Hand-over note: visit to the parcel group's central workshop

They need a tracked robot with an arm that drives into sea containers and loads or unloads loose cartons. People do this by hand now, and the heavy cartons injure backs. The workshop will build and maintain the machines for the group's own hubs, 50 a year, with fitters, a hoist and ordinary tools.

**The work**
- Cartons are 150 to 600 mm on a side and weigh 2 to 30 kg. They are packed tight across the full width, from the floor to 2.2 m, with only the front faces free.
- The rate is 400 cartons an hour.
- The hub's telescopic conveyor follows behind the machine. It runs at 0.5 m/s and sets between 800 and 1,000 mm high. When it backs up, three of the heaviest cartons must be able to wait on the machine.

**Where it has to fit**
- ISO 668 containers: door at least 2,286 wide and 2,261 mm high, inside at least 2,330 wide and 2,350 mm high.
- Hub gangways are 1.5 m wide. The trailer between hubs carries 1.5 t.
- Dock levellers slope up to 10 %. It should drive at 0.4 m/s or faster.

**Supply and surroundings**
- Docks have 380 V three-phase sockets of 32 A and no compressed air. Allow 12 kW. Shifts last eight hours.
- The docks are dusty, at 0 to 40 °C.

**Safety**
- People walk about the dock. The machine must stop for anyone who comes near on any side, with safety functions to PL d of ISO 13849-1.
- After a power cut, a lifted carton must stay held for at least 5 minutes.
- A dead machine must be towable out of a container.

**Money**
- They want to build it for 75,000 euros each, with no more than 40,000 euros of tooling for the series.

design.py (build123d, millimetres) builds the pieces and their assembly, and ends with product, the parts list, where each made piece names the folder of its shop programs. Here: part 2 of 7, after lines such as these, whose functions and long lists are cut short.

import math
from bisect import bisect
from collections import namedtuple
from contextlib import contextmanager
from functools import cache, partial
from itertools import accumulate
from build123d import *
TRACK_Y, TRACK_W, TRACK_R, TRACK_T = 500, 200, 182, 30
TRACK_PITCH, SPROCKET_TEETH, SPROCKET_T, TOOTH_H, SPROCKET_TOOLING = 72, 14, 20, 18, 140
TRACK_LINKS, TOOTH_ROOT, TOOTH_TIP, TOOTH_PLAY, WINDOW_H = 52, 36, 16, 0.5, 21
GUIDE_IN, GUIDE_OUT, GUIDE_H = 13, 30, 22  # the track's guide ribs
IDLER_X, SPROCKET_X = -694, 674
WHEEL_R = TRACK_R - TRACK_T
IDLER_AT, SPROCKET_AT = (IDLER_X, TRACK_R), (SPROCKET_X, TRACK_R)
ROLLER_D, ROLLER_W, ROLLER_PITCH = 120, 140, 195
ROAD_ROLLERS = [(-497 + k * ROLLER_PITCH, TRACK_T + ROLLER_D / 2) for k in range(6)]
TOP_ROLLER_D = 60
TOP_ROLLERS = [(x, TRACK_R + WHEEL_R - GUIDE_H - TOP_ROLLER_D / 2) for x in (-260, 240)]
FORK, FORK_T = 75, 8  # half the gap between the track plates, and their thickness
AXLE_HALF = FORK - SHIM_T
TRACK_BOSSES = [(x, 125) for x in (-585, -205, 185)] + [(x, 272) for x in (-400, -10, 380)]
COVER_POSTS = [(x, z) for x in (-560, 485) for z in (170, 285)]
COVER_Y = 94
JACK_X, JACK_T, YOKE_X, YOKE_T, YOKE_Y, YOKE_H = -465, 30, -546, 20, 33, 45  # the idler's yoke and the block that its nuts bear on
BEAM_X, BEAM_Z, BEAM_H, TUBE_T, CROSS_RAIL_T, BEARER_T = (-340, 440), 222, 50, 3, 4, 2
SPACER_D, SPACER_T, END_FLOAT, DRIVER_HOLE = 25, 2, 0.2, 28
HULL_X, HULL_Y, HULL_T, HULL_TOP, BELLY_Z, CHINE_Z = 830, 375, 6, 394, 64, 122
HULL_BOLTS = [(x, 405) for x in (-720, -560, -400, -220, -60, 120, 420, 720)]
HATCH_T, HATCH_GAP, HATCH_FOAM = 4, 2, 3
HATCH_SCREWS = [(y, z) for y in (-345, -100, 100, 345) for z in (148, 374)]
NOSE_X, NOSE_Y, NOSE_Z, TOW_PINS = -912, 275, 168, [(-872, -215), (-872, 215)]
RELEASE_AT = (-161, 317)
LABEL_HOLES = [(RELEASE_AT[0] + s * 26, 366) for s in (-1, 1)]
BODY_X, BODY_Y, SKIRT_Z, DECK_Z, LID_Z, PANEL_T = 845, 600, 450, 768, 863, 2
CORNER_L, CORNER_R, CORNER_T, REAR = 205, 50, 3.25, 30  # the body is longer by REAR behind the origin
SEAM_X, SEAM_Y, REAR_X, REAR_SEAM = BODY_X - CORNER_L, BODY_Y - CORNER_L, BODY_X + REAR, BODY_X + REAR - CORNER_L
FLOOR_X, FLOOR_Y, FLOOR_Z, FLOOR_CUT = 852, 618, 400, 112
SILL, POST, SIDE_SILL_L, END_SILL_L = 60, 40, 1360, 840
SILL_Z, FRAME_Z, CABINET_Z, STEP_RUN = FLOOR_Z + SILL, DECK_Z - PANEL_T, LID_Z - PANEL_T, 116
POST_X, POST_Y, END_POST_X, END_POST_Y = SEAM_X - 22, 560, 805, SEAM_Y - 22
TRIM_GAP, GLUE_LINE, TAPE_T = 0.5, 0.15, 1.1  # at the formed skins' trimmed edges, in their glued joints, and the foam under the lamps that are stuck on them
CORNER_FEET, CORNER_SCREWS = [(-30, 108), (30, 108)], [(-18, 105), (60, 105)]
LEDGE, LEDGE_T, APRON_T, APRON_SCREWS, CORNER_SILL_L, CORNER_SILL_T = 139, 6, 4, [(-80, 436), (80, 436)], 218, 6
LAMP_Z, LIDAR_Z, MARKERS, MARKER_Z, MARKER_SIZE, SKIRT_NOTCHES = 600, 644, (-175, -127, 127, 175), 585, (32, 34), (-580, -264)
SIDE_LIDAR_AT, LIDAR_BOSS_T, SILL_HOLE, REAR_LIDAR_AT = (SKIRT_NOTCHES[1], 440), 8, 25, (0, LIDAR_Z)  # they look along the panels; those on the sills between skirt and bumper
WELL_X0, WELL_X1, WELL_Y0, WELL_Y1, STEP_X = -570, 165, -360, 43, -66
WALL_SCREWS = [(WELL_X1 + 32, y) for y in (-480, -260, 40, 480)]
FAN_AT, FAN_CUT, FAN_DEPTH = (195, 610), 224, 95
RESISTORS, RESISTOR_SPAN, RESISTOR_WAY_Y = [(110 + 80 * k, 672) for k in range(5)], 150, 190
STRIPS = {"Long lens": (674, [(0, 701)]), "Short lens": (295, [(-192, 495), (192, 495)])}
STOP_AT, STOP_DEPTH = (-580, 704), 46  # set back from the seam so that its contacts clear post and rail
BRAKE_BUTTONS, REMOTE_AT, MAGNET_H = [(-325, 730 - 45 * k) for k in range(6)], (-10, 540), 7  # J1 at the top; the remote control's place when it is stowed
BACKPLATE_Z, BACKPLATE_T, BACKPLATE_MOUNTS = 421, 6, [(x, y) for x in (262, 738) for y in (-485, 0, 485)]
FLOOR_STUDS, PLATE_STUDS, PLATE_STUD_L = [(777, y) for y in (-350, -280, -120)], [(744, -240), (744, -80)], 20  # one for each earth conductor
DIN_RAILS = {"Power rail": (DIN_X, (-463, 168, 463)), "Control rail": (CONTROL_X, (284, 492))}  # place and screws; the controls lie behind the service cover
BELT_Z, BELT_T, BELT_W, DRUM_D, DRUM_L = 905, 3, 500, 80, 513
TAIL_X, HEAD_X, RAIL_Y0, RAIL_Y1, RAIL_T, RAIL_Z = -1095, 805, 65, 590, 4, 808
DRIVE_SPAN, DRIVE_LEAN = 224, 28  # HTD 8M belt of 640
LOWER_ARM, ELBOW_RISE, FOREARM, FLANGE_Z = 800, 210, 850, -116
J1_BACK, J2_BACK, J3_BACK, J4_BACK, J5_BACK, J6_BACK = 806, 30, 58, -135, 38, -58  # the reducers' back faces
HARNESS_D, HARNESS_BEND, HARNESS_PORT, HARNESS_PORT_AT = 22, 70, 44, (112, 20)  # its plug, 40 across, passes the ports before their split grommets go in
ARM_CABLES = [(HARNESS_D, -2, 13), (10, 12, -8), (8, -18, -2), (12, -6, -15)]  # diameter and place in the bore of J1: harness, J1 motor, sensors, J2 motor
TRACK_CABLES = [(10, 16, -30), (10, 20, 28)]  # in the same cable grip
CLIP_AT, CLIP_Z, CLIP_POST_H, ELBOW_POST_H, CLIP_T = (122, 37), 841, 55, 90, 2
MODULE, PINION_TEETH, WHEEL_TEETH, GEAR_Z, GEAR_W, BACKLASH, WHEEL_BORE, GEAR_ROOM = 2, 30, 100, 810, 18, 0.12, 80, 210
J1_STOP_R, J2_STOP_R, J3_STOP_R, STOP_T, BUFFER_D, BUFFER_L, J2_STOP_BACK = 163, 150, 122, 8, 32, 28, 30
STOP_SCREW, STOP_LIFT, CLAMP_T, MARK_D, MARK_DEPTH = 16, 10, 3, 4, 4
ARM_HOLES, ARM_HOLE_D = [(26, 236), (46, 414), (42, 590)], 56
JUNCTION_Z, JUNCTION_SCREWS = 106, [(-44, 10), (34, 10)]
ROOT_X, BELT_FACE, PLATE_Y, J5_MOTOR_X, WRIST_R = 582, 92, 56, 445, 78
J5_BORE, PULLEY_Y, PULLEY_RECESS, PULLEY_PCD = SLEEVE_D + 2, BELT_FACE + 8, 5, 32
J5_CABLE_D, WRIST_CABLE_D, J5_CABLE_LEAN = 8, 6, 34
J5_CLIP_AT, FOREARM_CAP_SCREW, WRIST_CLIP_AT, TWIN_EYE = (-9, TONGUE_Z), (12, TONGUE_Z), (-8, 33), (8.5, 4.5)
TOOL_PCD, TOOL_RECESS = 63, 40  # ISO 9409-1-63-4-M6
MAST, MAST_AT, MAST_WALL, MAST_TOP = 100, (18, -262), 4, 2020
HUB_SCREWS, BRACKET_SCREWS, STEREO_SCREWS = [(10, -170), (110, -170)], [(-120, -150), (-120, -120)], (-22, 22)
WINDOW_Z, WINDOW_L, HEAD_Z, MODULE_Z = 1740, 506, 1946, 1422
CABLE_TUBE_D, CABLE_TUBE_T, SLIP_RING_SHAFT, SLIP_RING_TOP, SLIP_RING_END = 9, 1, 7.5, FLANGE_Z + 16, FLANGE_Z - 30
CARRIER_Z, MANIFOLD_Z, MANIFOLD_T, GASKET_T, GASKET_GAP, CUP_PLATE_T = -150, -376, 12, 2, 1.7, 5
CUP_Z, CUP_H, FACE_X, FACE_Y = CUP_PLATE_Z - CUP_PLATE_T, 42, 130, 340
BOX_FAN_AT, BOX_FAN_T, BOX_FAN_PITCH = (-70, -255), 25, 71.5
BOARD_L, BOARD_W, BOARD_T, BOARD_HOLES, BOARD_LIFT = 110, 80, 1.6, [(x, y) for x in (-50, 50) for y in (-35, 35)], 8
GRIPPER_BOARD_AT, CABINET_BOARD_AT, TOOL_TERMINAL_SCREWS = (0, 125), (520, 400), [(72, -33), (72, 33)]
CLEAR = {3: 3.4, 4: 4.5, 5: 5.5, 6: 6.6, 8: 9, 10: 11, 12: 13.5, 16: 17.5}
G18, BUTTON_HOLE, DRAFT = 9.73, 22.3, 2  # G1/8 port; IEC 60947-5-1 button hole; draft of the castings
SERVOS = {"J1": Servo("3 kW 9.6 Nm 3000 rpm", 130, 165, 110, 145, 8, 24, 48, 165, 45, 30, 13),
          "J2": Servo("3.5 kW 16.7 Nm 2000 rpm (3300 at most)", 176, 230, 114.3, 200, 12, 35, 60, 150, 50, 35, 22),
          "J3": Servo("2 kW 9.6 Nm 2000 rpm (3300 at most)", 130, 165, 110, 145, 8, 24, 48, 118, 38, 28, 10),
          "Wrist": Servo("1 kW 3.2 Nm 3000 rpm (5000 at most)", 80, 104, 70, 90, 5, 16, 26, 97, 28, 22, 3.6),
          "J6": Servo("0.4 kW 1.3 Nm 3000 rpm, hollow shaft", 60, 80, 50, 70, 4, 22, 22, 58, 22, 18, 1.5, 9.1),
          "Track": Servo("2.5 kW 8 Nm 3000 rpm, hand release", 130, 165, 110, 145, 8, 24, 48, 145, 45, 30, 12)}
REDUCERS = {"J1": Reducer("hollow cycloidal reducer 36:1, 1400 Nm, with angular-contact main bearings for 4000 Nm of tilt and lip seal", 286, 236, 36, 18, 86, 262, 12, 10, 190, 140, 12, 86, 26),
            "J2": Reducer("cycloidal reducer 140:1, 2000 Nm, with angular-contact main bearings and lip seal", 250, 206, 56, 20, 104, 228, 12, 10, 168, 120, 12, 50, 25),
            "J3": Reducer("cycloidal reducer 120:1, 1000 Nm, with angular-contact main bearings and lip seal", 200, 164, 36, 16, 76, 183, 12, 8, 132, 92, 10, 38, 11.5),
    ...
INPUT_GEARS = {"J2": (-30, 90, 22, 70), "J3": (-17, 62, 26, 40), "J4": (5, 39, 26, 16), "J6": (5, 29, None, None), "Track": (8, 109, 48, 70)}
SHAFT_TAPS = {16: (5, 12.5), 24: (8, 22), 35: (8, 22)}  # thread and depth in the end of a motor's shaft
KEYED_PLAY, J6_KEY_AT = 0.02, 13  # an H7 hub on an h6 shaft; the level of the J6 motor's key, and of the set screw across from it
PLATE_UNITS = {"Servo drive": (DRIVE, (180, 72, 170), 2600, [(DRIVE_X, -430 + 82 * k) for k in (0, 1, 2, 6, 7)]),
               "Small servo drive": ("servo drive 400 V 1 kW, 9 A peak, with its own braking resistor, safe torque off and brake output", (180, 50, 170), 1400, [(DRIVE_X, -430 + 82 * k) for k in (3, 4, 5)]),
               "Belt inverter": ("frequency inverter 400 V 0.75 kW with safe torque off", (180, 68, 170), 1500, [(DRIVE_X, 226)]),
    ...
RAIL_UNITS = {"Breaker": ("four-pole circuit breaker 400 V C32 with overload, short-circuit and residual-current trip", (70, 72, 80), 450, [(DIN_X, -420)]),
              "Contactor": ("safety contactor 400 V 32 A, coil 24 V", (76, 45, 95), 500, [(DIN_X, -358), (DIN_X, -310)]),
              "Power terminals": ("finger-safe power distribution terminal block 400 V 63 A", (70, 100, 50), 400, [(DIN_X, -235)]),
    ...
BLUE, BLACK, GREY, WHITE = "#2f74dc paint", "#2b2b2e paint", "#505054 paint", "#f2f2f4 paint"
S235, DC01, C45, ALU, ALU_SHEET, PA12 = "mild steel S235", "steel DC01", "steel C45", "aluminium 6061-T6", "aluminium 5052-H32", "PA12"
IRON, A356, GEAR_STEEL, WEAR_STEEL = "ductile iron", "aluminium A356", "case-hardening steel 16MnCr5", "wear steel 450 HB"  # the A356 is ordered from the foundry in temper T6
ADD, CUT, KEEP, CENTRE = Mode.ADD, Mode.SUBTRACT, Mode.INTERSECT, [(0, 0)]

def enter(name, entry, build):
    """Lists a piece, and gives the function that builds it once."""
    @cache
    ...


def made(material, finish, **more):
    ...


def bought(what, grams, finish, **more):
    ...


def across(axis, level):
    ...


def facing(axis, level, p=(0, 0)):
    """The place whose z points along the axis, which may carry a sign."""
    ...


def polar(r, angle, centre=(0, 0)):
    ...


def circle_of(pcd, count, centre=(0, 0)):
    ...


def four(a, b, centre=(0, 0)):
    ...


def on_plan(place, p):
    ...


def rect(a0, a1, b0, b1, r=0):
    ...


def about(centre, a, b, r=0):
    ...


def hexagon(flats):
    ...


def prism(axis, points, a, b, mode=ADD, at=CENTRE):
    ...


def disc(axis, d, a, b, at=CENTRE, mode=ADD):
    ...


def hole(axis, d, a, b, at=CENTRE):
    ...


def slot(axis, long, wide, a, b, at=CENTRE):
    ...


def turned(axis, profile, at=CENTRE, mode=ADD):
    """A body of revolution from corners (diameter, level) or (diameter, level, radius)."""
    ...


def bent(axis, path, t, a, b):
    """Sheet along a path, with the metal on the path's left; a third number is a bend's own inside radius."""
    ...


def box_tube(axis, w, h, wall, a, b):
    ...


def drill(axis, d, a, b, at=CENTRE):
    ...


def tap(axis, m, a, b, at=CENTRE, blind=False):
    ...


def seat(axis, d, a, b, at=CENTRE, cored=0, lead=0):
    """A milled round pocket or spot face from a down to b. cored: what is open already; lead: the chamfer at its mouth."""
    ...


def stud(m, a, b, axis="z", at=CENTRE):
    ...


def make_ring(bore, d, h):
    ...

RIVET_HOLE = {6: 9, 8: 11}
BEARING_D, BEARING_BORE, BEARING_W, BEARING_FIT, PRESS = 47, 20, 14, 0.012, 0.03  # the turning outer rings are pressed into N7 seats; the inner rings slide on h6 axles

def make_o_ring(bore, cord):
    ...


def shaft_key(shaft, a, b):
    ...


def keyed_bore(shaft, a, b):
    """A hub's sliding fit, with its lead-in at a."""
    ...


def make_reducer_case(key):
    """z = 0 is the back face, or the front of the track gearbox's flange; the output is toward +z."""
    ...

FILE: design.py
def make_reducer_output(key):
    r = REDUCERS[key]
    nose, room = [(r.out - 0.04, r.length - 0.5), (r.out - 1, r.length)], r.sleeve + 0.2
    profile = {"J1": [(r.out - 0.04, 4.1), *nose, (52, r.length), (52, -38), (58, -38), (58, 50), (room, 50), (room, 4.1)],
               "J4": [(r.out - 0.04, 0), *nose, (48, r.length), (48, 0)],
               "J5": [(r.out - 0.04, 6.1), *nose, (room, r.length), (room, 6.1)],
               "J6": [(r.out - 0.04, 12.1), *nose, (10, r.length), (10, 30), (room, 30), (room, 12.1)],
               "Track": [(0, -200), (40, -200), (40, 0.1), (r.out - 0.04, 0.1), *nose, (59.96, r.length), (59.96, r.length + 14), (58, r.length + 15), (0, r.length + 15)]}
    with BuildPart() as part:
        turned("z", profile.get(key, [(r.out - 0.04, 4.1), *nose, (0, r.length), (0, r.length - 12), (room, r.length - 12), (room, 4.1)]))
        if key == "J4":
            hole("z", CLEAR[r.out_screw], 0, r.length, circle_of(r.out_pcd, 8))
            hole("z", 15, 0, 31, circle_of(r.out_pcd, 8))
        else:
            tap("z", r.out_screw, r.length, r.length - 2 * r.out_screw - 2, circle_of(r.out_pcd, 8))
        if key in ("J2", "J3"):
            hole("z", 8, r.length, r.length - 12)  # grease way
    return part.part


PULLEY_SCREWS = circle_of(PULLEY_PCD, 6)


def make_reducer_input(key):
    r = REDUCERS[key]
    with BuildPart() as part:
        if key == "J1":
            shoulder = J1_BACK - GEAR_Z
            turned("z", [(60, 49), (r.sleeve, 49), (r.sleeve, shoulder), (WHEEL_BORE, shoulder), (WHEEL_BORE, shoulder - GEAR_W), (70, shoulder - GEAR_W), (70, -37), (68, -38), (60, -38)])
            shaft_key(WHEEL_BORE, shoulder, shoulder - GEAR_W + 1)
        elif key == "J5":
            tip = PULLEY_Y + PULLEY_RECESS - J5_BACK
            turned("z", [(J5_BORE, 7), (r.sleeve - 0.03, 7), (r.sleeve - 0.03, tip - 0.5), (r.sleeve - 1, tip), (J5_BORE, tip)])
            tap("z", 4, tip, tip - 10, PULLEY_SCREWS)
        else:
            shaft = SERVOS.get(key, SERVOS["Wrist"]).shaft
            a, b, tip, draw_screw = INPUT_GEARS[key]
            turned("z", [(0, a), (r.sleeve - 2, a), (r.sleeve, a + 1), (r.sleeve, b - 3), (r.sleeve - 2, b), (0, b)])
            keyed_bore(shaft, a, tip or b)
            if draw_screw:
                m = SHAFT_TAPS[shaft][0]
                hole("z", CLEAR[m], tip, b)
                hole("z", 2 * m, b - m - 1, b)
            else:
                tap("x", 5, -r.sleeve / 2, 1 - shaft / 2, [(0, J6_KEY_AT)])
    return part.part


for key, reducer in REDUCERS.items():
    for word, build, share in (("case", make_reducer_case, 0.45), ("output", make_reducer_output, 0.525), ("input", make_reducer_input, 0.025)):
        finish = "steel" if word == "input" else GREY if key in ("J4", "J5", "Track") else BLUE
        enter(f"{key} reducer {word}", {"bought": reducer.kind, "grams": round(1000 * reducer.kg * share), "finish": finish}, partial(build, key))

Pulley = namedtuple("Pulley", "pitch teeth d width back")
WRIST_PULLEY, DRUM_PULLEY = Pulley(5, 32, 49.8, 18, 3), Pulley(8, 24, 59.8, 24, 4)  # HTD


def make_pulley(p, bore, pilot=0):
    """Keyed and held by a set screw; or, with a pilot, bolted to the end of a hollow shaft."""
    with BuildPart() as part:
        disc("z", p.d, 1, p.width - 1)
        prism("z", [polar(p.d / 2 + (1 if k % 4 < 2 else -0.4 * p.pitch), k * 90 / p.teeth) for k in range(4 * p.teeth)], 0, p.width, KEEP)
        disc("z", p.d + 8, 0, 1)
        disc("z", p.d + 8, p.width - 1, p.width)
        if pilot:
            hole("z", bore, 0, p.width)
            hole("z", pilot, 0, PULLEY_RECESS)
            hole("z", pilot, p.width, p.width - PULLEY_RECESS)
            hole("z", CLEAR[4], 0, p.width, PULLEY_SCREWS)
        else:
            keyed_bore(bore, 0, p.width)
            tap("x", 5, -p.d / 2, 1 - bore / 2, [(0, p.width / 2)])
    return part.part


def make_loop(span, d, t, width):
    """An endless belt on two wheels of one size, the first at the origin."""
    with BuildPart() as part:
        prism("y", about((span / 2, 0), span + d + 2 * t, d + 2 * t, d / 2 + t), -width / 2, width / 2)
        slot("y", span + d, d, -width / 2, width / 2, [(span / 2, 0)])
    return part.part


enter("J5 motor pulley", {"bought": "timing pulley HTD 5M-15, 32 teeth, bore 16 with keyway", "grams": 90, "finish": "aluminium"}, partial(make_pulley, WRIST_PULLEY, 16))
enter("J5 input pulley", {"bought": "timing pulley HTD 5M-15, 32 teeth, for flange mounting, six M4 on 32", "grams": 50, "finish": "aluminium"}, partial(make_pulley, WRIST_PULLEY, J5_BORE, REDUCERS["J5"].sleeve))
enter("Drum pulley", {"bought": "timing pulley HTD 8M-20, 24 teeth, bore 20 with keyway", "grams": 420, "finish": "blackened steel"}, partial(make_pulley, DRUM_PULLEY, 20))
enter("J5 belt", {"bought": "timing belt HTD 1050-5M-15", "material": "rubber CR", "grams": 60, "finish": "black rubber"}, partial(make_loop, J5_MOTOR_X, WRIST_PULLEY.d, WRIST_PULLEY.back, 15))
enter("Drum belt", {"bought": "timing belt HTD 640-8M-20", "material": "rubber CR", "grams": 75, "finish": "black rubber"}, partial(make_loop, DRIVE_SPAN, DRUM_PULLEY.d, DRUM_PULLEY.back, 20))
enter("Conveyor belt", {"bought": "conveyor belt, rubber on polyester, 500 x 3 x 4050, open, closed in place by the pin of its flush lacing", "material": "rubber", "grams": 7000, "finish": "#343134 plastic"}, partial(make_loop, HEAD_X - TAIL_X, DRUM_D, BELT_T, BELT_W))


def sprocket_tooth(high, play=0):
    """A tooth on +x, which starts inside the rim that the track's links sit on."""
    foot, taper = WHEEL_R - 4, (TOOTH_ROOT - TOOTH_TIP) / 2 / TOOTH_H
    return [(r, s * (TOOTH_ROOT / 2 + play - taper * (r - WHEEL_R))) for r, s in ((foot, -1), (WHEEL_R + high, -1), (WHEEL_R + high, 1), (foot, 1))]


def on_track(share):
    """The plane whose x points out through the track, at a share of the pitch line's length from the rear end."""
    span, length = SPROCKET_X - IDLER_X, TRACK_LINKS * TRACK_PITCH
    wrap, run = length / 2 - span, length * min(share, 1 - share)
    straight = min(max(run - wrap / 2, 0), span)
    x, z = polar(1, math.copysign(180 * (run - straight) / wrap, 0.5 - share))
    return Plane((span - straight, 0, 0), (x, 0, z), (0, -1, 0))


@bought(f"endless steel-cord rubber track {TRACK_W} x {TRACK_PITCH} x {TRACK_LINKS}, with embedded steel links and smooth tread", 42000, "#3e3c3f plastic", material="rubber NR")
def make_track():
    span = SPROCKET_X - IDLER_X
    with BuildPart() as part:
        add(make_loop(span, 2 * WHEEL_R, TRACK_T, TRACK_W))
        add(make_loop(span, 2 * (WHEEL_R - GUIDE_H), GUIDE_H, 2 * GUIDE_OUT))
        slot("y", span + 2 * WHEEL_R, 2 * WHEEL_R, -GUIDE_IN, GUIDE_IN, [(span / 2, 0)])
        for k in range(TRACK_LINKS):  # a drive window between each two links
            prism(on_track(k / TRACK_LINKS), sprocket_tooth(WINDOW_H, TOOTH_PLAY), -GUIDE_IN, GUIDE_IN, CUT)
    return part.part


FLANGE_UNIT, FLANGE_UNIT_BOLTS = "two-bolt flange bearing UCFL204, sealed, with set screws", [(-45, 0), (45, 0)]


@bought(FLANGE_UNIT, 300, BLUE)
def make_flange_bearing_housing():
    with BuildPart() as part:
        prism("z", [(-72, 0, 12), (0, -36, 30), (72, 0, 12), (0, 36, 30)], 0, 11)
        disc("z", 58, 0, 22)
        hole("z", 29.1, 0, 22)
        hole("z", 11, 0, 11, FLANGE_UNIT_BOLTS)
    return part.part


SET_SCREW_Z = 26


@bought(FLANGE_UNIT, 80, "steel")
def make_flange_bearing_insert():
    with BuildPart() as part:
        add(make_ring(20, 29, 31))
        tap("x", 5, 14.5, 9, [(0, SET_SCREW_Z)])
    return part.part


def make_set_screw(m, length):
    with BuildPart() as part:
        turned("z", [(0, -length), (0.7 * m, -length), (m, 0.15 * m - length), (m, 0), (0, 0)])
        prism("z", hexagon(m / 2), 0, -0.4 * m, CUT)
    return part.part


enter("Set screw M5x5", {"bought": "ISO4026 M5x5"}, partial(make_set_screw, 5, 5))
GEARMOTOR, GEARMOTOR_PCD = "permanent-magnet geared motor 400 V 0.4 kW, 15:1, 1800 rpm, 28 Nm", 104


@bought(GEARMOTOR, 6800, GREY)
def make_belt_gearmotor():
    with BuildPart() as part:
        prism("z", about((0, 0), 90, 90, 8), 0, -70)
        turned("z", [(0, -70), (88, -70), (88, -230, 8), (0, -230)])
        prism("x", about((0, -130), 50, 60, 4), 30, 66)
        hole("z", 20.1, 0, -40)
        tap("z", 8, 0, -16, circle_of(GEARMOTOR_PCD, 4))
    return part.part


@bought(GEARMOTOR, 250, "steel")
def make_belt_gearmotor_shaft():
    with BuildPart() as part:
        turned("z", [(0, -39.9), (20, -39.9), (20, 55), (18, 56), (0, 56)])
        shaft_key(20, 33, 54)
    return part.part


def make_panel_device(head, depth):
    """A unit for a 22 mm hole: its head stands on z = 0, its threaded body lies behind."""
    with BuildPart() as part:
        turned("z", [(0, 0), *head, (0, head[-1][1])])
        stud(22, 0, -depth)
    return part.part


PANEL_DEVICES = {"Stop button": ("emergency stop button 22 mm", 40, "#e02820 plastic", [(28, 0), (28, 12), (38, 14), (38, 22), (28, 26)], 16),
                 "Brake button": ("guarded push button 22 mm, 24 V, spring return, two NO contacts", 45, "black plastic", [(30, 0), (30, 11), (25, 11), (25, 7)], 43),
                 "Radio receiver": ("safety radio receiver 24 V 2 W, PL d, with safe outputs for stop, enable, mode and reset, M22", 120, "black plastic", [(44, 0), (44, 20), (36, 26)], 25),
                 "Isolator": ("four-pole rotary main switch 400 V 32 A, 22 mm fixing", 200, "#e02820 plastic", [(64, 0), (64, 8), (36, 10), (32, 32)], 50),
                 "Data socket": ("Ethernet panel socket, 22 mm", 40, "black plastic", [(30, 0), (30, 10)], 30),
                 "Release switch": ("two-channel key switch 24 V, 22 mm, selects towing", 60, "chrome", [(29, 0), (29, 3), (22, 6)], 35),
                 "Range sensor": ("ultrasonic range sensor 24 V, M22", 60, "black plastic", [(36, 0), (36, 5), (26, 11), (10, 13)], 16),
                 "Blanking plug": ("blanking plug for a 22 mm hole", 8, "#2f74dc plastic", [(30, 0), (28, 2)], 12),
                 "Lidar": ("dome safety lidar 24 V 6 W, 200 degrees, PL d, with two safe outputs and Ethernet", 180, "black plastic", [(44, 0), (44, 6), (36, 15), (22, 21), (8, 23)], 25),
                 "Side camera": ("PoE camera with wide-angle lens, M22", 70, "black plastic", [(40, 0), (40, 6), (34, 6), (32, 2), (18, 5)], 22),
                 "Fill light": ("white LED dome lamp 24 V 5 W, M22", 50, "white plastic", [(44, 0), (43, 7), (36, 15), (24, 20), (8, 22)], 14)}
for key, (what, grams, finish, head, depth) in PANEL_DEVICES.items():
    enter(key, {"bought": what, "grams": grams, "finish": finish}, partial(make_panel_device, head, depth))


@bought("yellow emergency stop legend with guard collar", 12, "#e0b818 plastic")
def make_stop_legend():
    with BuildPart() as part:
        turned("z", [(50, 0), (62, 0), (58, 14, 1), (52, 14, 1)])
        prism("z", about((0, 0), 70, 22), 1.5, 14, CUT)
        prism("z", about((0, 0), 68, 78, 4), 0, 1.5)
        hole("z", BUTTON_HOLE, 0, 1.5)
    return part.part


@bought("contact block with two NC contacts and M22 fixing ring", 45, "black plastic")
def make_stop_contacts():
    with BuildPart() as part:
        prism("z", about((0, 0), 30, 40, 3), 0, -STOP_DEPTH)
        tap("z", 22, 0, -15)
    return part.part


@bought("safety radio remote control with its own accumulator: stop, reset, mode key, jog keys and three-position enabling switch", 350, "#3c3f45 plastic")
def make_remote_control():
    with BuildPart() as part:
        prism("z", about((0, 0), 66, 140, 12), 0, 32)
        turned("z", [(0, 32), (18, 32), (18, 38), (28, 40), (28, 46, 3), (0, 46)], [(0, 48)])
        disc("z", 13, 32, 34, [(x, 18 - 18 * k) for x in (-14, 14) for k in range(5)])
        prism("x", about((0, 16), 46, 14, 5), 33, 37)
        tap("z", 4, 0, 10)
    return part.part


@bought("ferrite pot magnet 32 mm with M4 stud, 80 N", 30, "zinc steel")
def make_holding_magnet():
    with BuildPart() as part:
        disc("z", 32, -MAGNET_H, 0)
        stud(4, 0, 8)
    return part.part


@bought("self-adhesive Wi-Fi client with aerial, PoE", 70, "black plastic")
def make_aerial():
    with BuildPart() as part:
        turned("z", [(0, 0), (70, 0), (66, 16), (40, 20), (0, 20)])
    return part.part


@bought("IEC 60309 appliance inlet, five-pole, 400 V 32 A", 300, "#c0281e plastic")
def make_power_inlet():
    with BuildPart() as part:
        prism("z", about((0, 0), 80, 80, 6), 0, 6)
        turned("z", [(0, -50), (60, -50), (60, 0), (64, 0), (64, 28), (57, 28), (57, -15), (0, -15)])
        disc("z", 6, -15, 20, circle_of(30, 5))
        hole("z", 5.5, 0, 6, four(32, 32))
    return part.part


@bought("LED signal beacon 24 V 3 W with buzzer, for an 18 mm pole", 250, "#4a484c plastic")
def make_beacon():
    with BuildPart() as part:
        turned("z", [(18.1, 0), (32, 0), (54, 20), (54, 110, 4), (0, 110), (0, 20), (18.1, 20)])
    return part.part


FAN_HOLES = four(FAN_CUT / 2 + 7, FAN_CUT / 2 + 7)
FAN_SCREWS = four(*FAN_HOLES[0], FAN_AT)


@bought("filter fan 255 x 255, 24 V 19 W, 230 m3/h, IP54, blowing in", 1900, "#3c3f45 plastic")
def make_filter_fan():
    with BuildPart() as part:
        prism("z", about((0, 0), 255, 255, 6), 0, 6)
        prism("z", about((0, 0), FAN_CUT - 1, FAN_CUT - 1, 4), 0, -30)
        disc("z", 200, -30, -FAN_DEPTH)
        hole("z", 192, -20, 3 - FAN_DEPTH)
        disc("z", 70, -40, -FAN_DEPTH)
        for turn in range(0, 360, 72):
            prism("z", [polar(33, turn), polar(92, turn + 10), polar(92, turn + 50), polar(33, turn + 40)], -55, -58)
        prism("z", about((0, 0), 200, 8), 6, -22, CUT, [(0, 16 * k) for k in range(-6, 7)])  # louvres; the filter mat behind them is left off
        for y in range(-84, 85, 12):  # finger guard
            prism("z", about((0, y), 2 * round(math.sqrt(92 ** 2 - y ** 2)) - 8, 8), 3 - FAN_DEPTH, -FAN_DEPTH, CUT)
        hole("z", 4.5, 0, 6, FAN_HOLES)
    return part.part


def make_light_bar(length, high, thick=8):
    with BuildPart() as part:
        prism("z", about((0, 0), length, high, 2), 0, thick)
    return part.part


for key, (length, _) in STRIPS.items():
    enter(key.replace("lens", "light bar"), {"bought": f"self-adhesive LED light bar 24 V {length // 100} W, {length + 10} mm", "grams": length // 3, "finish": "aluminium"}, partial(make_light_bar, length + 10, 36))
enter("Corner light", {"bought": "self-adhesive LED module 24 V 2 W", "grams": 20, "finish": "aluminium"}, partial(make_light_bar, 70, 30))
enter("Marker lamp", {"bought": "LED marker lamp 24 V 0.5 W", "grams": 6, "finish": "white plastic"}, partial(make_light_bar, *MARKER_SIZE, 3))


@bought(f"double-sided acrylic foam pad {TAPE_T} mm, sold with the marker lamp", 1, "black rubber", material="foam")
def make_marker_pad():
    with BuildPart() as part:
        prism("z", about((0, 0), *MARKER_SIZE, 2), 0, TAPE_T)
        hole("z", 8, 0, TAPE_T)
    return part.part


@bought("rubber mount 30 x 15, M6 stud and M6 socket", 32, "black rubber")
def make_rubber_mount():
    with BuildPart() as part:
        disc("z", 30, 0, 15)
        stud(6, 0, -6)
        tap("z", 6, 15, 7)
    return part.part


STUD_L, TOOTHED_T = 12, 0.7


def make_clinch_stud():
    with BuildPart() as part:
        disc("z", 6, 0, PLATE_STUD_L)
    return part.part


enter("Backplate earth stud", {"bought": f"STUD M6x{PLATE_STUD_L}"}, make_clinch_stud)
enter("Toothed washer", {"bought": "serrated lock washer DIN 6798 A 6.4", "grams": 0.4, "finish": "zinc steel"}, partial(make_ring, 6.4, 11, TOOTHED_T))


@bought("earthing weld stud M6 with its nut and toothed washer", 8, "zinc steel")
def make_earth_stud():
    with BuildPart() as part:
        turned("z", [(0, 0), (12, 0), (12, 3), (6, 3), (6, STUD_L), (0, STUD_L)])
        prism("z", hexagon(10), 4, 9)
    return part.part


@bought("hexagon spacer M3 x 8, male and female", 2, "brass")
def make_board_spacer():
    with BuildPart() as part:
        prism("z", hexagon(5.5), 0, BOARD_LIFT)
        stud(3, 0, -5)
        tap("z", 3, BOARD_LIFT, 2)
    return part.part


def make_din_rail(holes):
    with BuildPart() as part:
        prism("y", [(-17.5, 7.5), (-17.5, 6.5), (-13.5, 6.5), (-13.5, 0), (13.5, 0), (13.5, 6.5), (17.5, 6.5), (17.5, 7.5), (12.5, 7.5), (12.5, 1), (-12.5, 1), (-12.5, 7.5)], holes[0] - 7, holes[-1] + 7)
        hole("z", 5.5, 0, 1, [(0, y) for y in holes])
    return part.part


for key, (_, holes) in DIN_RAILS.items():
    length = holes[-1] - holes[0] + 14
    enter(key, {"bought": f"top-hat rail EN 60715, 35 x 7.5, {length} long", "grams": length // 3, "finish": "zinc steel"}, partial(make_din_rail, holes))


def feet_of(size, at=(0, 0)):
    return [(at[0] + s * (size[0] / 2 + 8), at[1]) for s in (-1, 1)]


def make_plate_unit(size):
    with BuildPart() as part:
        prism("z", about((0, 0), size[0] + 30, size[1], 3), 0, 3)
        prism("z", about((0, 0), *size[:2], 3), 3, size[2] - 10)
        prism("z", about((0, 0), 22, size[1] - 20, 2), size[2] - 10, size[2], at=[(k * size[0] / 3, 0) for k in (-1, 0, 1)])
        hole("z", 5.5, 0, 3, feet_of(size))
    return part.part


def make_rail_unit(size):
    with BuildPart() as part:
        prism("z", about((0, 0), *size[:2], 2), 4.5, size[2] - 8)
        prism("z", about((0, 0), 16, size[1] - 6, 1), size[2] - 8, size[2], at=[(-24, 0), (24, 0)])
        prism("y", [(-17.5, 7.5), (-17.5, 6.5), (-17, 6.5), (-18, 4.5), (18, 4.5), (17, 6.5), (17.5, 6.5), (17.5, 7.5)], -size[1], size[1], CUT)
    return part.part


PLATE_UNITS["Arm connector"] = ("heavy-duty multipole connector, 500 V 35 A, keyed, in a surface housing", (100, 150, 70), 900, [(560, 190)])
for key, (what, size, grams, _) in PLATE_UNITS.items():
    enter(key, {"bought": what, "grams": grams, "finish": "#3c3f45 plastic"}, partial(make_plate_unit, size))
for key, (what, size, grams, _) in RAIL_UNITS.items():
    enter(key, {"bought": what + ", with rail clip", "grams": grams, "finish": "#c8c8c4 plastic"}, partial(make_rail_unit, size))


def make_small_box(long, wide, high, span):
    with BuildPart() as part:
        prism("z", about((0, 0), span + 12, 20, 3), 0, 4)
        prism("z", about((0, 0), long, wide, 4), 0, high)
        hole("z", 5.5, 0, 4, [(-span / 2, 0), (span / 2, 0)])
    return part.part


enter("Junction box", {"bought": "junction box 500 V with six keyed, locking sockets", "grams": 250, "finish": BLACK}, partial(make_small_box, 62, 70, 36, JUNCTION_SCREWS[1][0] - JUNCTION_SCREWS[0][0]))
enter("Braking resistor", {"bought": "aluminium-clad braking resistor 68 ohm, 150 W mean, IP65, with thermal cut-out", "grams": 470, "finish": "aluminium"}, partial(make_small_box, RESISTOR_SPAN - 20, 60, 30, RESISTOR_SPAN))
enter("Tool terminals", {"bought": "distribution box 60 V 20 A with seven keyed sockets and a 7.5 A fuse for each blower", "grams": 85, "finish": BLACK}, partial(make_small_box, 50, 30, 30, TOOL_TERMINAL_SCREWS[1][1] - TOOL_TERMINAL_SCREWS[0][1]))
enter("Sensor hub", {"bought": "PoE switch 24 V with seven M12 sockets", "grams": 250, "finish": BLACK}, partial(make_small_box, 84, 50, 26, HUB_SCREWS[1][0] - HUB_SCREWS[0][0]))


@bought("structured-light 3D camera bar, PoE 25 W", 1600, "#38383c plastic")
def make_depth_camera():
    with BuildPart() as part:
        prism("x", about((0, 0), 56, WINDOW_L + 40, 4), 0, 36)
        hole("x", 20, 0, 2, [(0, z) for z in (-210, 0, 210)])
        tap("x", 4, 0, 10, [(0, s * (WINDOW_L / 2 + 10)) for s in (-1, 1)])
    return part.part


@bought("stereo camera bar, PoE 5 W", 220, "black plastic")
def make_stereo_camera():
    with BuildPart() as part:
        prism("x", about((0, 0), 186, 28, 14), -28, 0)
        hole("x", 14, -28, -26, [(y, 0) for y in (-70, 10, 40, 70)])
        tap("x", 4, 0, -8, [(y, 0) for y in STEREO_SCREWS])
    return part.part


@bought("polyurethane buffer 32 x 28 on a hardened steel base, for an M16 cap screw", 55, "black plastic")
def make_stop_buffer():
    with BuildPart() as part:
        turned("z", [(16.5, 0), (BUFFER_D, 0), (BUFFER_D, BUFFER_L, 1), (24.2, BUFFER_L), (24.2, STOP_LIFT), (16.5, STOP_LIFT)])
    return part.part


@bought("core plug DIN 443, 56 mm", 40, "#1c4f9c paint")
def make_core_plug():
    with BuildPart() as part:
        turned("z", [(0, 0), (ARM_HOLE_D - 0.1, 0, 2), (ARM_HOLE_D - 0.1, 10), (ARM_HOLE_D - 3, 10), (ARM_HOLE_D - 3, 1.5), (0, 1.5)])
    return part.part


@bought(f"blind grommet for a {DRIVER_HOLE} mm hole in a {HULL_T} mm wall", 5, "black rubber", material="rubber EPDM")
def make_hull_plug():
    d = DRIVER_HOLE
    with BuildPart() as part:
        turned("z", [(0, 0), (d - 6, 0), (d - 6, -HULL_T - 2), (d - 1, -HULL_T - 2), (d + 2, -HULL_T), (d + 0.8, -HULL_T), (d + 0.8, 0), (d + 4, 0), (d + 4, 2), (0, 2)])
    return part.part


def make_grommet(d, wall):
    with BuildPart() as part:
        turned("z", [(d - 6, 1.5), (d + 4, 1.5), (d + 4, 0), (d, 0), (d, -wall), (d + 2, -wall), (d - 1, -wall - 2), (d - 6, -wall - 2)])
    return part.part


for key, sizes in {"Grommet": (20, MAST_WALL), "Sill grommet": (SILL_HOLE, TUBE_T)}.items():
    enter(key, {"bought": "cable grommet for a %d mm hole in a %d mm wall" % sizes, "grams": 3, "finish": "black rubber", "material": "rubber EPDM"}, partial(make_grommet, *sizes))

@bought("rubber edge grommet for a 130 x 60 slot", 20, "black rubber", material="rubber EPDM")
def make_edge_trim():
    with BuildPart() as part:
        prism("x", about((0, 0), 142, 72, 36), -2, 0)
        prism("x", about((0, 0), 130, 60, 30), 0, PANEL_T + 2)
        slot("x", 125, 55, -2, PANEL_T + 2)
    return part.part


@bought("split rubber cable grip for a 90 mm hole, six bores", 110, "black rubber", material="rubber EPDM")
def make_cable_grip():
    with BuildPart() as part:
        turned("z", [(0, -12), (88, -12), (90.6, -10), (90.6, 0), (96, 0), (96, 6), (0, 6)])
        for d, *p in ARM_CABLES + TRACK_CABLES:
            hole("z", d, -12, 6, [p])
    return part.part


def make_bush(hole_d, bore):
    with BuildPart() as part:
        turned("z", [(bore, -12, 2), (hole_d - 2, -12), (hole_d + 0.6, -10), (hole_d + 0.6, 0), (hole_d + 10, 0), (hole_d + 10, 4), (bore, 4, 2)])
    return part.part


enter("Pedestal bush", {"bought": "open rubber cable bush for a 90 mm hole", "material": "rubber EPDM", "grams": 45, "finish": "black rubber"}, partial(make_bush, 90, 76))
enter("Harness grommet", {"bought": f"split rubber grommet for a {HARNESS_PORT} mm hole, grips {HARNESS_D} mm", "material": "rubber EPDM", "grams": 25, "finish": "black rubber"}, partial(make_bush, HARNESS_PORT, HARNESS_D))


Clip = namedtuple("Clip", "d wide eye screw grams")
CLIPS = {"Cable clip": Clip(HARNESS_D, 20, (24, 14), ("Cap", 8, 12), 25),
         "Bundle clip": Clip(15, 15, (15, 10.5), ("Cap", 5, 10), 10),
         "Motor cable clip": Clip(J5_CABLE_D, 12, (12, 7), ("Tapping", 4.2, 16), 5)}


def make_cable_clip(c):
    half = c.wide / 2
    with BuildPart() as part:
        prism("z", rect(-half, half, -half, c.eye[0], 3), 0, CLIP_T)
        disc("x", c.d + 5, -half, half, [c.eye])
        hole("x", c.d, -half, half, [c.eye])
        hole("z", c.screw[1] + 0.4, 0, CLIP_T)
    return part.part


for key, sizes in CLIPS.items():
    enter(key, {"bought": f"rubber-lined cable clip DIN 3016, {sizes.d} mm, band {sizes.wide}", "grams": sizes.grams, "finish": "zinc steel"}, partial(make_cable_clip, sizes))


@bought(f"rubber-lined twin cable clip, 2 x {WRIST_CABLE_D} mm, for M4", 4, "zinc steel")
def make_twin_clip():
    eyes = [(s * TWIN_EYE[0], TWIN_EYE[1]) for s in (-1, 1)]
    with BuildPart() as part:
        prism("z", about((0, 0), 2 * TWIN_EYE[0], 10), 0, CLIP_T)
        disc("y", WRIST_CABLE_D + 2.5, -5, 5, eyes)
        hole("y", WRIST_CABLE_D, -5, 5, eyes)
        hole("z", 4.4, 0, CLIP_T)
    return part.part


def make_clip_post(m, flats, high):
    with BuildPart() as part:
        prism("z", hexagon(flats), 0, high)
        stud(m, 0, -12)
        tap("z", m, high, high - 2 * m)
    return part.part


enter("Clip post", {"bought": f"steel hexagon spacer M8 x {CLIP_POST_H}, male and female", "grams": 75, "finish": "zinc steel"}, partial(make_clip_post, 8, 17, CLIP_POST_H))
enter("Elbow clip post", {"bought": f"steel hexagon spacer M5 x {ELBOW_POST_H}, male and female", "grams": 60, "finish": "zinc steel"}, partial(make_clip_post, 5, 10, ELBOW_POST_H))


def make_tube_plug(w, h, wall, head=0):
    with BuildPart() as part:
        prism("z", about((0, 0), w - 2 * wall, h - 2 * wall, wall), head, head - 12)  # the oversize ribs are drawn as squeezed
        prism("z", about((0, 0), w - 2 * wall - 4, h - 2 * wall - 4, 1), head - 2, head - 12, CUT)
    return part.part


for key, sizes in {"Beam": (2 * FORK, BEAM_H, TUBE_T), "Post": (POST, POST, TUBE_T), "Bearer": (SILL, RAIL_Z - DECK_Z, BEARER_T, 4)}.items():
    enter(f"{key} plug", {"bought": "ribbed plastic plug for tube %d x %d x %d" % sizes[:3], "grams": sizes[0] // 4, "finish": "black plastic"}, partial(make_tube_plug, *sizes))

COUPLING = "manual quick-change coupling 100 kg, ISO 9409-1-63-4-M6, "


@bought(COUPLING + "robot side", 450, "aluminium")
def make_coupling_head():
    with BuildPart() as part:
        turned("z", [(16, 4), (TOOL_RECESS - 1, 4), (TOOL_RECESS - 0.04, 3.5), (TOOL_RECESS - 0.04, 0), (88, 0), (88, -14), (44, -14), (44, -29), (42, -30), (16, -30)])
        disc("z", 5.96, 0, 6, [(TOOL_PCD / 2, 0)])
        hole("z", 6.6, 0, -14, circle_of(TOOL_PCD, 4))
        hole("z", 11, -7, -14, circle_of(TOOL_PCD, 4))
        hole("x", 8.1, -30, 30, [(15, -22)])
    return part.part


@bought(COUPLING + "tool side", 400, "aluminium")
def make_coupling_socket():
    with BuildPart() as part:
        turned("z", [(16, -34), (88, -34), (88, -14), (46, -14), (44.06, -15), (44.06, -31), (16, -31)])
        hole("x", 8.1, -44, 0, [(15, -22)])
        hole("x", 14, -44, -32, [(15, -22)])
        tap("x", 8, 10, 44, [(15, -22)])
        tap("z", 6, -34, -22, circle_of(TOOL_PCD + 9, 4))
    return part.part


SLIP_RING = "capsule slip ring 16 mm with flange, 24 rings of 2 A, lead with crimp contacts and keyed plug shell"
SLIP_RING_DRIVE = SLIP_RING_TOP - 5
enter("Slip ring O-ring", {"bought": "ORING 5x1.5"}, partial(make_o_ring, 5, 1.5))


@bought(SLIP_RING, 14, "black plastic")
def make_slip_ring_housing():
    """Slides into the coupling's head, which clamps its flange in the tool flange's recess."""
    with BuildPart() as part:
        turned("z", [(0, SLIP_RING_END), (15, SLIP_RING_END), (15.8, SLIP_RING_END + 1), (15.8, FLANGE_Z + 4), (30, FLANGE_Z + 4), (30, FLANGE_Z + 6), (0, FLANGE_Z + 6)])
        hole("z", SLIP_RING_SHAFT - 0.1, SLIP_RING_END + 2, FLANGE_Z + 6)
    return part.part


@bought(SLIP_RING, 6, "black plastic")
def make_slip_ring_shaft():
    """Slides into the cable tube, where an O-ring holds it still."""
    d = SLIP_RING_SHAFT - 0.2
    with BuildPart() as part:
        turned("z", [(0, SLIP_RING_END + 2.1), (d, SLIP_RING_END + 2.1), (d, SLIP_RING_TOP - 2), (d - 1.5, SLIP_RING_TOP), (0, SLIP_RING_TOP)])
        turned("z", rect(5, d + 1, SLIP_RING_DRIVE - 1, SLIP_RING_DRIVE + 1), mode=CUT)
    return part.part


@bought("silicone bellows suction cup 38 mm, 2.5 folds, on a G1/8 nipple with flow check valve", 16, "#d8489c plastic")
def make_suction_cup():
    with BuildPart() as part:
        turned("z", [(0, 0), (17, 0), (17, -9), (22, -11), (38, -17), (24, -23), (38, -29), (24, -35), (38, -CUP_H), (35, -CUP_H), (18, -35), (0, -35)])
        stud(G18, 0, CUP_PLATE_T + 1)
        hole("z", 5, CUP_PLATE_T + 1, -CUP_H)
    return part.part


VALVE_H, VALVE_W, VALVE_PORT_Z, VALVE_SCREWS, BLOWER_STAGE, BLOWER_H = 58, 54, 36, [(-34, 0), (34, 0)], 44, 126


@bought("4/2 vacuum valve 24 V 5 W, bore 24, normally open, with filter and non-return flap; energised, it vents the cups and lets the blower draw free air", 370, "aluminium")
def make_zone_valve():
    side, port = VALVE_W / 2, [(0, VALVE_PORT_Z)]
    with BuildPart() as part:
        prism("z", about((0, 0), 82, VALVE_W, 5), 0, 6)
        prism("z", about((0, 0), VALVE_W, VALVE_W, 5), 6, VALVE_H)
        disc("y", 28, side, 58, port)
        disc("y", 26, -side, -side - 10, port)  # the free air's filter
        hole("z", 24, 0, VALVE_H)
        tap("z", 30, VALVE_H, VALVE_H - 14)
        tap("x", G18, -side, 9 - side, port)  # between flap and blower
        hole("x", 7, -side, 0, port)
        hole("z", 5.5, 0, 6, VALVE_SCREWS)
    return part.part


@bought("vacuum relief valve G1/8, set to 45 kPa", 25, "brass")
def make_relief_valve():
    with BuildPart() as part:
        prism("z", hexagon(14), 0, 8)
        disc("z", 13, 8, 30)
        stud(G18, 0, -7)
        hole("z", 6, -7, 6)
    return part.part


@bought("two-stage brushless vacuum blower 48 V 240 W, 50 kPa, with driver, stand-by input, its own cooling fan and silencer", 1300, "#b8b8bc paint")
def make_blower():
    stage = BLOWER_STAGE
    with BuildPart() as part:
        turned("z", [(0, 0), (118, 0, 10), (118, stage - 3), (112, stage), (118, stage + 3), (118, 2 * stage, 10), (76, 2 * stage), (76, BLOWER_H, 4), (0, BLOWER_H)])
        stud(30, 0, -12)
        hole("z", 24, -12, 40)
        hole("x", 24, 0, 60, [(0, 30)])
        hole("z", 14, BLOWER_H, BLOWER_H - 4, circle_of(46, 8))  # cooling air
    return part.part


BOX_FAN_HOLES = four(BOX_FAN_PITCH / 2, BOX_FAN_PITCH / 2)


@bought("axial fan 80 x 80 x 25, 24 V 4 W, 80 m3/h, blowing in", 85, "black plastic")
def make_gripper_fan():
    with BuildPart() as part:
        prism("z", about((0, 0), 80, 80, 4), 0, BOX_FAN_T)
        hole("z", 76, 0, BOX_FAN_T)
        disc("z", 32, 3, BOX_FAN_T)
        for long, wide in ((78, 4), (4, 78)):
            prism("z", about((0, 0), long, wide), BOX_FAN_T - 3, BOX_FAN_T)
        for turn in range(0, 360, 72):
            prism("z", [polar(15, turn), polar(36, turn + 10), polar(36, turn + 45), polar(15, turn + 35)], 10, 12)
        hole("z", 4.5, 0, BOX_FAN_T, BOX_FAN_HOLES)
    return part.part


@bought("vacuum sensor 24 V, 0 to 5 V, G1/8", 30, "black plastic")
def make_vacuum_sensor():
    with BuildPart() as part:
        prism("z", hexagon(16), 0, 36)
        stud(G18, 0, -6)
    return part.part


@bought("laser carton sensor 24 V, beam through its foot", 30, "black plastic")
def make_carton_sensor():
    with BuildPart() as part:
        prism("y", [(-10, 0), (26, 0), (26, 4), (8, 4), (8, 50, 2), (-10, 50, 2)], -7, 7)
        hole("z", 4.5, 0, 4, [(18, 0)])
        hole("z", 5, 0, 2, [(-2, 0)])  # lens
    return part.part


# ================================================================ Crawler
HULL_LINE = [(-HULL_X, HULL_TOP), (-HULL_X, CHINE_Z), (70 - HULL_X, BELLY_Z), (HULL_X - 70, BELLY_Z), (HULL_X, CHINE_Z), (HULL_X, HULL_TOP)]
HATCH_OPENING, HATCH_X = rect(-310, 310, 185, 345, 20), -HULL_X - HATCH_GAP - HATCH_T


@made(S235, BLUE)
def make_hull_belly():
    with BuildPart() as part:
        bent("y", HULL_LINE, HULL_T, HULL_T - HULL_Y, HULL_Y - HULL_T)
        for s in (-1, 1):  # the rear hatch leads to the track motors
            prism("x", HATCH_OPENING, s * HULL_X, s * (HULL_X - HULL_T), CUT)
            tap("x", 6, s * HULL_X, s * (HULL_X - HULL_T), HATCH_SCREWS)
    return part.part


def hull_side(side):
    gearbox, inner, outer = REDUCERS["Track"], side * (HULL_Y - HULL_T), side * HULL_Y
    with BuildPart() as part:
        bent("x", [(outer, BELLY_Z), (outer, HULL_TOP - HULL_T), (outer + side * 50, HULL_TOP - HULL_T)][::side], HULL_T, -HULL_X, HULL_X)
        prism("y", HULL_LINE, -500, 500, KEEP)
        hole("y", gearbox.spigot + 0.4, inner, outer, [SPROCKET_AT])
        hole("y", CLEAR[gearbox.screw], inner, outer, circle_of(gearbox.pcd, gearbox.count, SPROCKET_AT))
        hole("y", CLEAR[16], inner, outer, TRACK_BOSSES)
        hole("y", DRIVER_HOLE, inner, outer, ROAD_ROLLERS[-1:])  # lets the driver at the last roller's screw
        hole("z", CLEAR[8] + 1, HULL_TOP, HULL_TOP - HULL_T, [(x, side * y) for x, y in HULL_BOLTS])
    return part.part


@made(S235, BLUE)
def make_hull_side_left():
    return hull_side(-1)


@made(S235, BLUE)
def make_hull_side_right():
    return hull_side(1)


@made(S235, BLUE)
def make_hatch():
    with BuildPart() as part:
        prism("x", rect(-368, 368, 132, 384, 6), HATCH_X, HATCH_X + HATCH_T)
        hole("x", 6.6, HATCH_X, HATCH_X + HATCH_T, HATCH_SCREWS)
        hole("x", BUTTON_HOLE, HATCH_X, HATCH_X + HATCH_T, [RELEASE_AT])
        hole("x", 5, HATCH_X, HATCH_X + HATCH_T, LABEL_HOLES)
    return part.part


@made("foam", "black rubber")
def make_hatch_gasket():
    """Drawn at its free thickness; the spacers stop the squeeze at a third."""
    faces = [(s * HATCH_FOAM - HATCH_GAP) / 2 - HULL_X for s in (-1, 1)]
    with BuildPart() as part:
        prism("x", rect(-366, 366, 134, 384, 6), *faces)
        prism("x", HATCH_OPENING, *faces, CUT)
        hole("x", 11.6, *faces, HATCH_SCREWS)
    return part.part


NOSE_LINE = [(HATCH_X - 3, 284), (NOSE_X, 232), (NOSE_X, NOSE_Z), (HATCH_X, NOSE_Z)]


@made(S235, BLUE)
def make_nose():
    with BuildPart() as part:
        bent("y", NOSE_LINE, 4, 4 - NOSE_Y, NOSE_Y - 4)
        hole("z", 20.3, NOSE_Z, NOSE_Z + 4, TOW_PINS)
    return part.part


@made(S235, BLUE)
def make_nose_cheek():
    with BuildPart() as part:
        prism("y", [(HATCH_X, 286), (*NOSE_LINE[1], 10), (*NOSE_LINE[2], 10), NOSE_LINE[3]], -2, 2)
    return part.part


@made(S235, BLUE)
def make_towing_pin():
    with BuildPart() as part:
        turned("z", [(0, 4), (19, 4), (20, 3.5), (20, 0), (42, 0), (42, -36), (48, -36), (48, -43), (46, -44), (0, -44)])
    return part.part


@made(S235, BLACK)
def make_track_plate():
    with BuildPart() as part:
        prism("y", [(-740, 150, 20), (-550, 66, 30), (502, 66, 12), (502, 308, 12), (-590, 308, 30), (-740, 214, 20)], 0, FORK_T)
        hole("y", CLEAR[10], 0, FORK_T, ROAD_ROLLERS + TOP_ROLLERS)
        slot("y", 65, CLEAR[10], 0, FORK_T, [(IDLER_X + 13, TRACK_R)])
        prism("y", about((JACK_X + JACK_T / 2, TRACK_R), 26, 90, 6), 0, FORK_T, CUT, [(-30, 0), (30, 0)])  # for the spanner
        hole("y", 24.3, 0, FORK_T, TRACK_BOSSES)
        hole("y", 14.3, 0, FORK_T, [p for p in COVER_POSTS])
    return part.part


@made(S235, BLACK)
def make_track_beam():
    with BuildPart() as part:
        box_tube("x", 2 * FORK, BEAM_H, TUBE_T, *BEAM_X)
    return part.part


BOSS_L = TRACK_Y - FORK - FORK_T - HULL_Y


@made(S235, BLACK)
def make_track_boss():
    with BuildPart() as part:
        turned("z", [(0, -5), (23, -5), (24, -4.5), (24, 0), (60, 0), (60, BOSS_L - 1), (58, BOSS_L), (0, BOSS_L)])
        tap("z", 16, BOSS_L, -5)
    return part.part


@made(S235, BLACK)
def make_cover_standoff():
    high = COVER_Y - FORK - FORK_T
    with BuildPart() as part:
        turned("z", [(0, -5), (13, -5), (14, -4.5), (14, 0), (24, 0), (24, high - 0.5), (23, high), (0, high)])
        tap("z", 8, high, -5)
    return part.part


@made(S235, BLACK)
def make_jack_block():
    """Sawn to the measured width of its track beam."""
    with BuildPart() as part:
        prism("y", rect(0, JACK_T, -20, 20), -FORK, FORK)
        drill("x", CLEAR[16], JACK_T, 0)
    return part.part


@made(S235, BLACK)
def make_yoke_bridge():
    with BuildPart() as part:
        prism("y", rect(0, YOKE_T, -YOKE_H / 2, YOKE_H / 2), -YOKE_Y - FORK_T, YOKE_Y + FORK_T)
        tap("x", 16, YOKE_T, 0)
    return part.part


@made(S235, BLACK)
def make_yoke_leg():
    with BuildPart() as part:
        prism("y", [(-12, -YOKE_H / 2, 3), (YOKE_X - IDLER_X, -YOKE_H / 2), (YOKE_X - IDLER_X, YOKE_H / 2), (-12, YOKE_H / 2, 3)], -FORK_T / 2, FORK_T / 2)
        slot("y", 60, SPACER_D + 0.6, -FORK_T, FORK_T, [(SPACER_D / 2 - 30, 0)])
    return part.part


def bearing_bore(half):
    """The inside of a wheel with a bearing seat at each end, from its +z face to its -z face."""
    end = [(BEARING_D + 1, half), (BEARING_D - BEARING_FIT, half - 0.5), (BEARING_D - BEARING_FIT, half - BEARING_W), (41, half - BEARING_W)]
    return end + [(d, -z) for d, z in reversed(end)]


def both_ways(half):
    """A profile from -z to +z, from its half on +z."""
    return [(p[0], -p[1]) for p in reversed(half)] + half


@made(C45, BLUE)
def make_road_roller():
    half = ROLLER_W / 2
    with BuildPart() as part:
        turned("z", both_ways([(64, GUIDE_OUT + 4), (ROLLER_D, GUIDE_OUT + 4), (ROLLER_D, half - 2), (ROLLER_D - 4, half)]) + bearing_bore(half))
    return part.part


@made(C45, BLUE)
def make_idler():
    tread = 2 * (WHEEL_R - GUIDE_H)
    with BuildPart() as part:
        turned("z", both_ways([(tread + 24, GUIDE_IN - 4), (tread, GUIDE_IN - 1), (tread, GUIDE_OUT - 1), (tread - 2, GUIDE_OUT)]) + bearing_bore(GUIDE_OUT))
        drill("z", 25, GUIDE_OUT, -GUIDE_OUT, circle_of(190, 14) + circle_of(120, 7))
    return part.part


@made("acetal (POM)", "black plastic")
def make_top_roller():
    with BuildPart() as part:
        turned("z", both_ways([(TOP_ROLLER_D, AXLE_HALF - 2.5), (TOP_ROLLER_D - 4, AXLE_HALF - 0.5)]) + [(20.2, AXLE_HALF - 0.5), (20.2, 0.5 - AXLE_HALF)])
    return part.part


def axle(half):
    """A fixed axle of ground h6 bar, with a tapped hole in each end."""
    with BuildPart() as part:
        turned("z", both_ways([(BEARING_BORE, half - 1), (BEARING_BORE - 1, half), (0, half)]))
        for end in (-1, 1):
            tap("z", 10, end * half, end * (half - 20), blind=True)
    return part.part


@made(C45, "zinc steel")
def make_wheel_axle():
    return axle(AXLE_HALF)


def spacer(gap):
    """Stands between a bearing's inner ring and the plate, and leaves end float so that no preload passes the balls."""
    return make_ring(SPACER_D - 2 * SPACER_T, SPACER_D, gap - END_FLOAT)


@made(S235, "zinc steel")
def make_roller_spacer():
    return spacer(AXLE_HALF - ROLLER_W / 2)


@made(S235, "zinc steel")
def make_idler_spacer():
    return spacer(AXLE_HALF - GUIDE_OUT)


@made(WEAR_STEEL, BLUE)
def make_sprocket():
    half = SPROCKET_T / 2
    with BuildPart() as part:
        disc("z", 2 * WHEEL_R, -half, half)
        for k in range(SPROCKET_TEETH):
            prism(Plane.XY.rotated((0, 0, k * 360 / SPROCKET_TEETH)), [(r, v, 5 * (r > WHEEL_R)) for r, v in sprocket_tooth(TOOTH_H)], -half, half)
        hole("z", 44, -half, half, circle_of(210, 7))
        drill("z", 6.6, -half, half, circle_of(SPROCKET_TOOLING, 7))
        seat("z", 60, -half, half, cored=54, lead=1)
        drill("z", CLEAR[12], -half, half, circle_of(REDUCERS["Track"].out_pcd, 8))
    return part.part


@made(DC01, "#454346 paint")
def make_track_cover():
    r, low, vent = WHEEL_R - 6, 68, (SPROCKET_X + 30, TRACK_R)
    with BuildPart() as part:
        prism("y", rect(IDLER_X - r, SPROCKET_X + r, TRACK_R - r, TRACK_R + r, r), -1, 1)
        prism("y", [(IDLER_X, 30), (SPROCKET_X, 30), (SPROCKET_X - 110, low, 40), (IDLER_X + 110, low, 40)], -1, 1, CUT)
        for way, first in ((-1, -606), (1, 112)):
            chevron = [(-4, -72, 2), (4, -72, 2), (4 + way * 20, 0, 90), (4, 72, 2), (-4, 72, 2), (-4 + way * 20, 0, 90)]
            prism("y", chevron, -1, 1, CUT, [(first + 99 * k, 174) for k in range(4)])
        with BuildSketch(across("y", 1)) as rings:
            with Locations(vent):
                for ring in (84, 62, 40):
                    Circle(ring)
                    Circle(ring - 6, mode=CUT)
                for angle in (45, -45):
                    Rectangle(200, 14, rotation=angle, mode=CUT)
        extrude(rings.sketch, 2, mode=CUT)
        hole("y", CLEAR[8], -1, 1, COVER_POSTS)
    return part.part


# ================================================================ Deck frame
FLOOR_PLAN = [(sx * (FLOOR_X - FLOOR_CUT * k) + REAR * (sx > 0), sy * (FLOOR_Y - FLOOR_CUT * (1 - k))) for sx, sy in ((1, 1), (-1, 1), (-1, -1), (1, -1)) for k in ((0, 1) if sx == sy else (1, 0))]
CORNERS = {(end, side): Pos(x, side * BODY_Y, 0) * Rot(0, 0, 135 + 90 * k) for k, (end, x, side) in enumerate([("Rear", REAR_X, 1), ("Front", -BODY_X, 1), ("Front", -BODY_X, -1), ("Rear", REAR_X, -1)])}
FEET = [on_plan(place, CORNER_FEET[k % 2 == 0]) for k, place in enumerate(CORNERS.values())]
DECK_SCREWS = [on_plan(place, p) for place in CORNERS.values() for p in CORNER_SCREWS]
PEDESTAL, PEDESTAL_T, RIB_T, RIB_AT = 400, 29.6, 12, 170
LINER_SCREWS, BAY_Y = four(100, 187), POST_Y + POST / 2 - SILL


@made(S235, "#1c4f9c paint")
def make_floor():
    with BuildPart() as part:
        prism("z", FLOOR_PLAN, HULL_TOP, FLOOR_Z)
        for x0, x1 in ((-740, -530), (-430, -190), (-90, 145), (300, 700)):  # hand holes
            prism("z", rect(x0, x1, -330, 330, 40), HULL_TOP, FLOOR_Z, CUT)
        hole("z", CLEAR[8] + 1, HULL_TOP, FLOOR_Z, [(x, s * y) for x, y in HULL_BOLTS for s in (-1, 1)])
        hole("z", 16.3, HULL_TOP, FLOOR_Z, FEET)
        tap("z", 6, FLOOR_Z, HULL_TOP, BACKPLATE_MOUNTS)
    return part.part


# Earth straps: the stud on a sheet, the stud on the frame, and the member that bears it
STRAPS = {"Front panel-1": (("+x", PANEL_T - BODY_X, (330, 560)), ("+z", SILL_Z, (-790, 330)), "End sill-1"),
          "Rear panel-1": (("-x", REAR_X - PANEL_T, (0, 540)), ("+z", SILL_Z, (815, 0)), "End sill-2"),
          "Left panel-1": (("+y", PANEL_T - BODY_Y, (590, 540)), ("+z", SILL_Z, (590, -540)), "Side sill-1"),
          "Right panel-1": (("-y", BODY_Y - PANEL_T, (150, 540)), ("+z", SILL_Z, (150, 540)), "Side sill-2"),
          "Service cover-1": (("-y", BODY_Y, (300, 540)), ("+z", SILL_Z, (300, 540)), "Side sill-2"),
          "Well wall-1": (("+x", WELL_X1 + PANEL_T, (-380, 540)), ("+z", FLOOR_Z, (235, -380)), "Floor-1"),
          "Deck-1": (("-z", FRAME_Z, (300, 460)), ("-z", FRAME_Z - POST, (300, POST_Y)), "Side rail-2"),
          "Lid-1": (("-z", CABINET_Z, (420, -500)), ("+z", FRAME_Z, (560, -POST_Y)), "Side rail-1")}


def sill(length):
    with BuildPart() as part:
        box_tube("y", SILL, SILL, TUBE_T, -length / 2, length / 2)
    return part.part


@made(S235, "#1c4f9c paint")
def make_side_sill():
    lidar = [(REAR / 2 - SIDE_LIDAR_AT[0], SIDE_LIDAR_AT[1] - FLOOR_Z - SILL / 2)]
    with BuildPart() as part:
        add(sill(SIDE_SILL_L))
        for s in (-1, 1):  # for the lidar outside, and its leads' grommet inside
            drill("x", SILL_HOLE, s * SILL / 2, s * (SILL / 2 - TUBE_T), lidar)
    return part.part


SIDE_LIDARS = [facing(out, s * (BAY_Y + SILL + LIDAR_BOSS_T), SIDE_LIDAR_AT) for s, out in ((-1, "-y"), (1, "+y"))]


@made(S235, "#1c4f9c paint")
def make_lidar_boss():
    with BuildPart() as part:
        turned("z", [(0, -LIDAR_BOSS_T), (36, -LIDAR_BOSS_T), (36, -1), (34, 0), (0, 0)])
        tap("z", 22, 0, -LIDAR_BOSS_T)
    return part.part


@made(S235, "#1c4f9c paint")
def make_end_sill():
    return sill(END_SILL_L)


@made(S235, "#1c4f9c paint")
def make_cross_sill():
    with BuildPart() as part:
        add(sill(2 * BAY_Y))
        drill("z", RIVET_HOLE[6], SILL / 2, SILL / 2 - TUBE_T, [(0, y) for _, y in WALL_SCREWS])
    return part.part


@made(S235, "#1c4f9c paint")
def make_corner_sill():
    """Shuts the gap between two sills' ends, and takes the corner's screws."""
    face = (LEDGE, LEDGE + CORNER_SILL_T)
    with BuildPart() as part:
        prism("y", rect(-CORNER_SILL_L / 2, CORNER_SILL_L / 2, FLOOR_Z, SILL_Z), *face)
        tap("y", 5, *face, APRON_SCREWS)
    return part.part
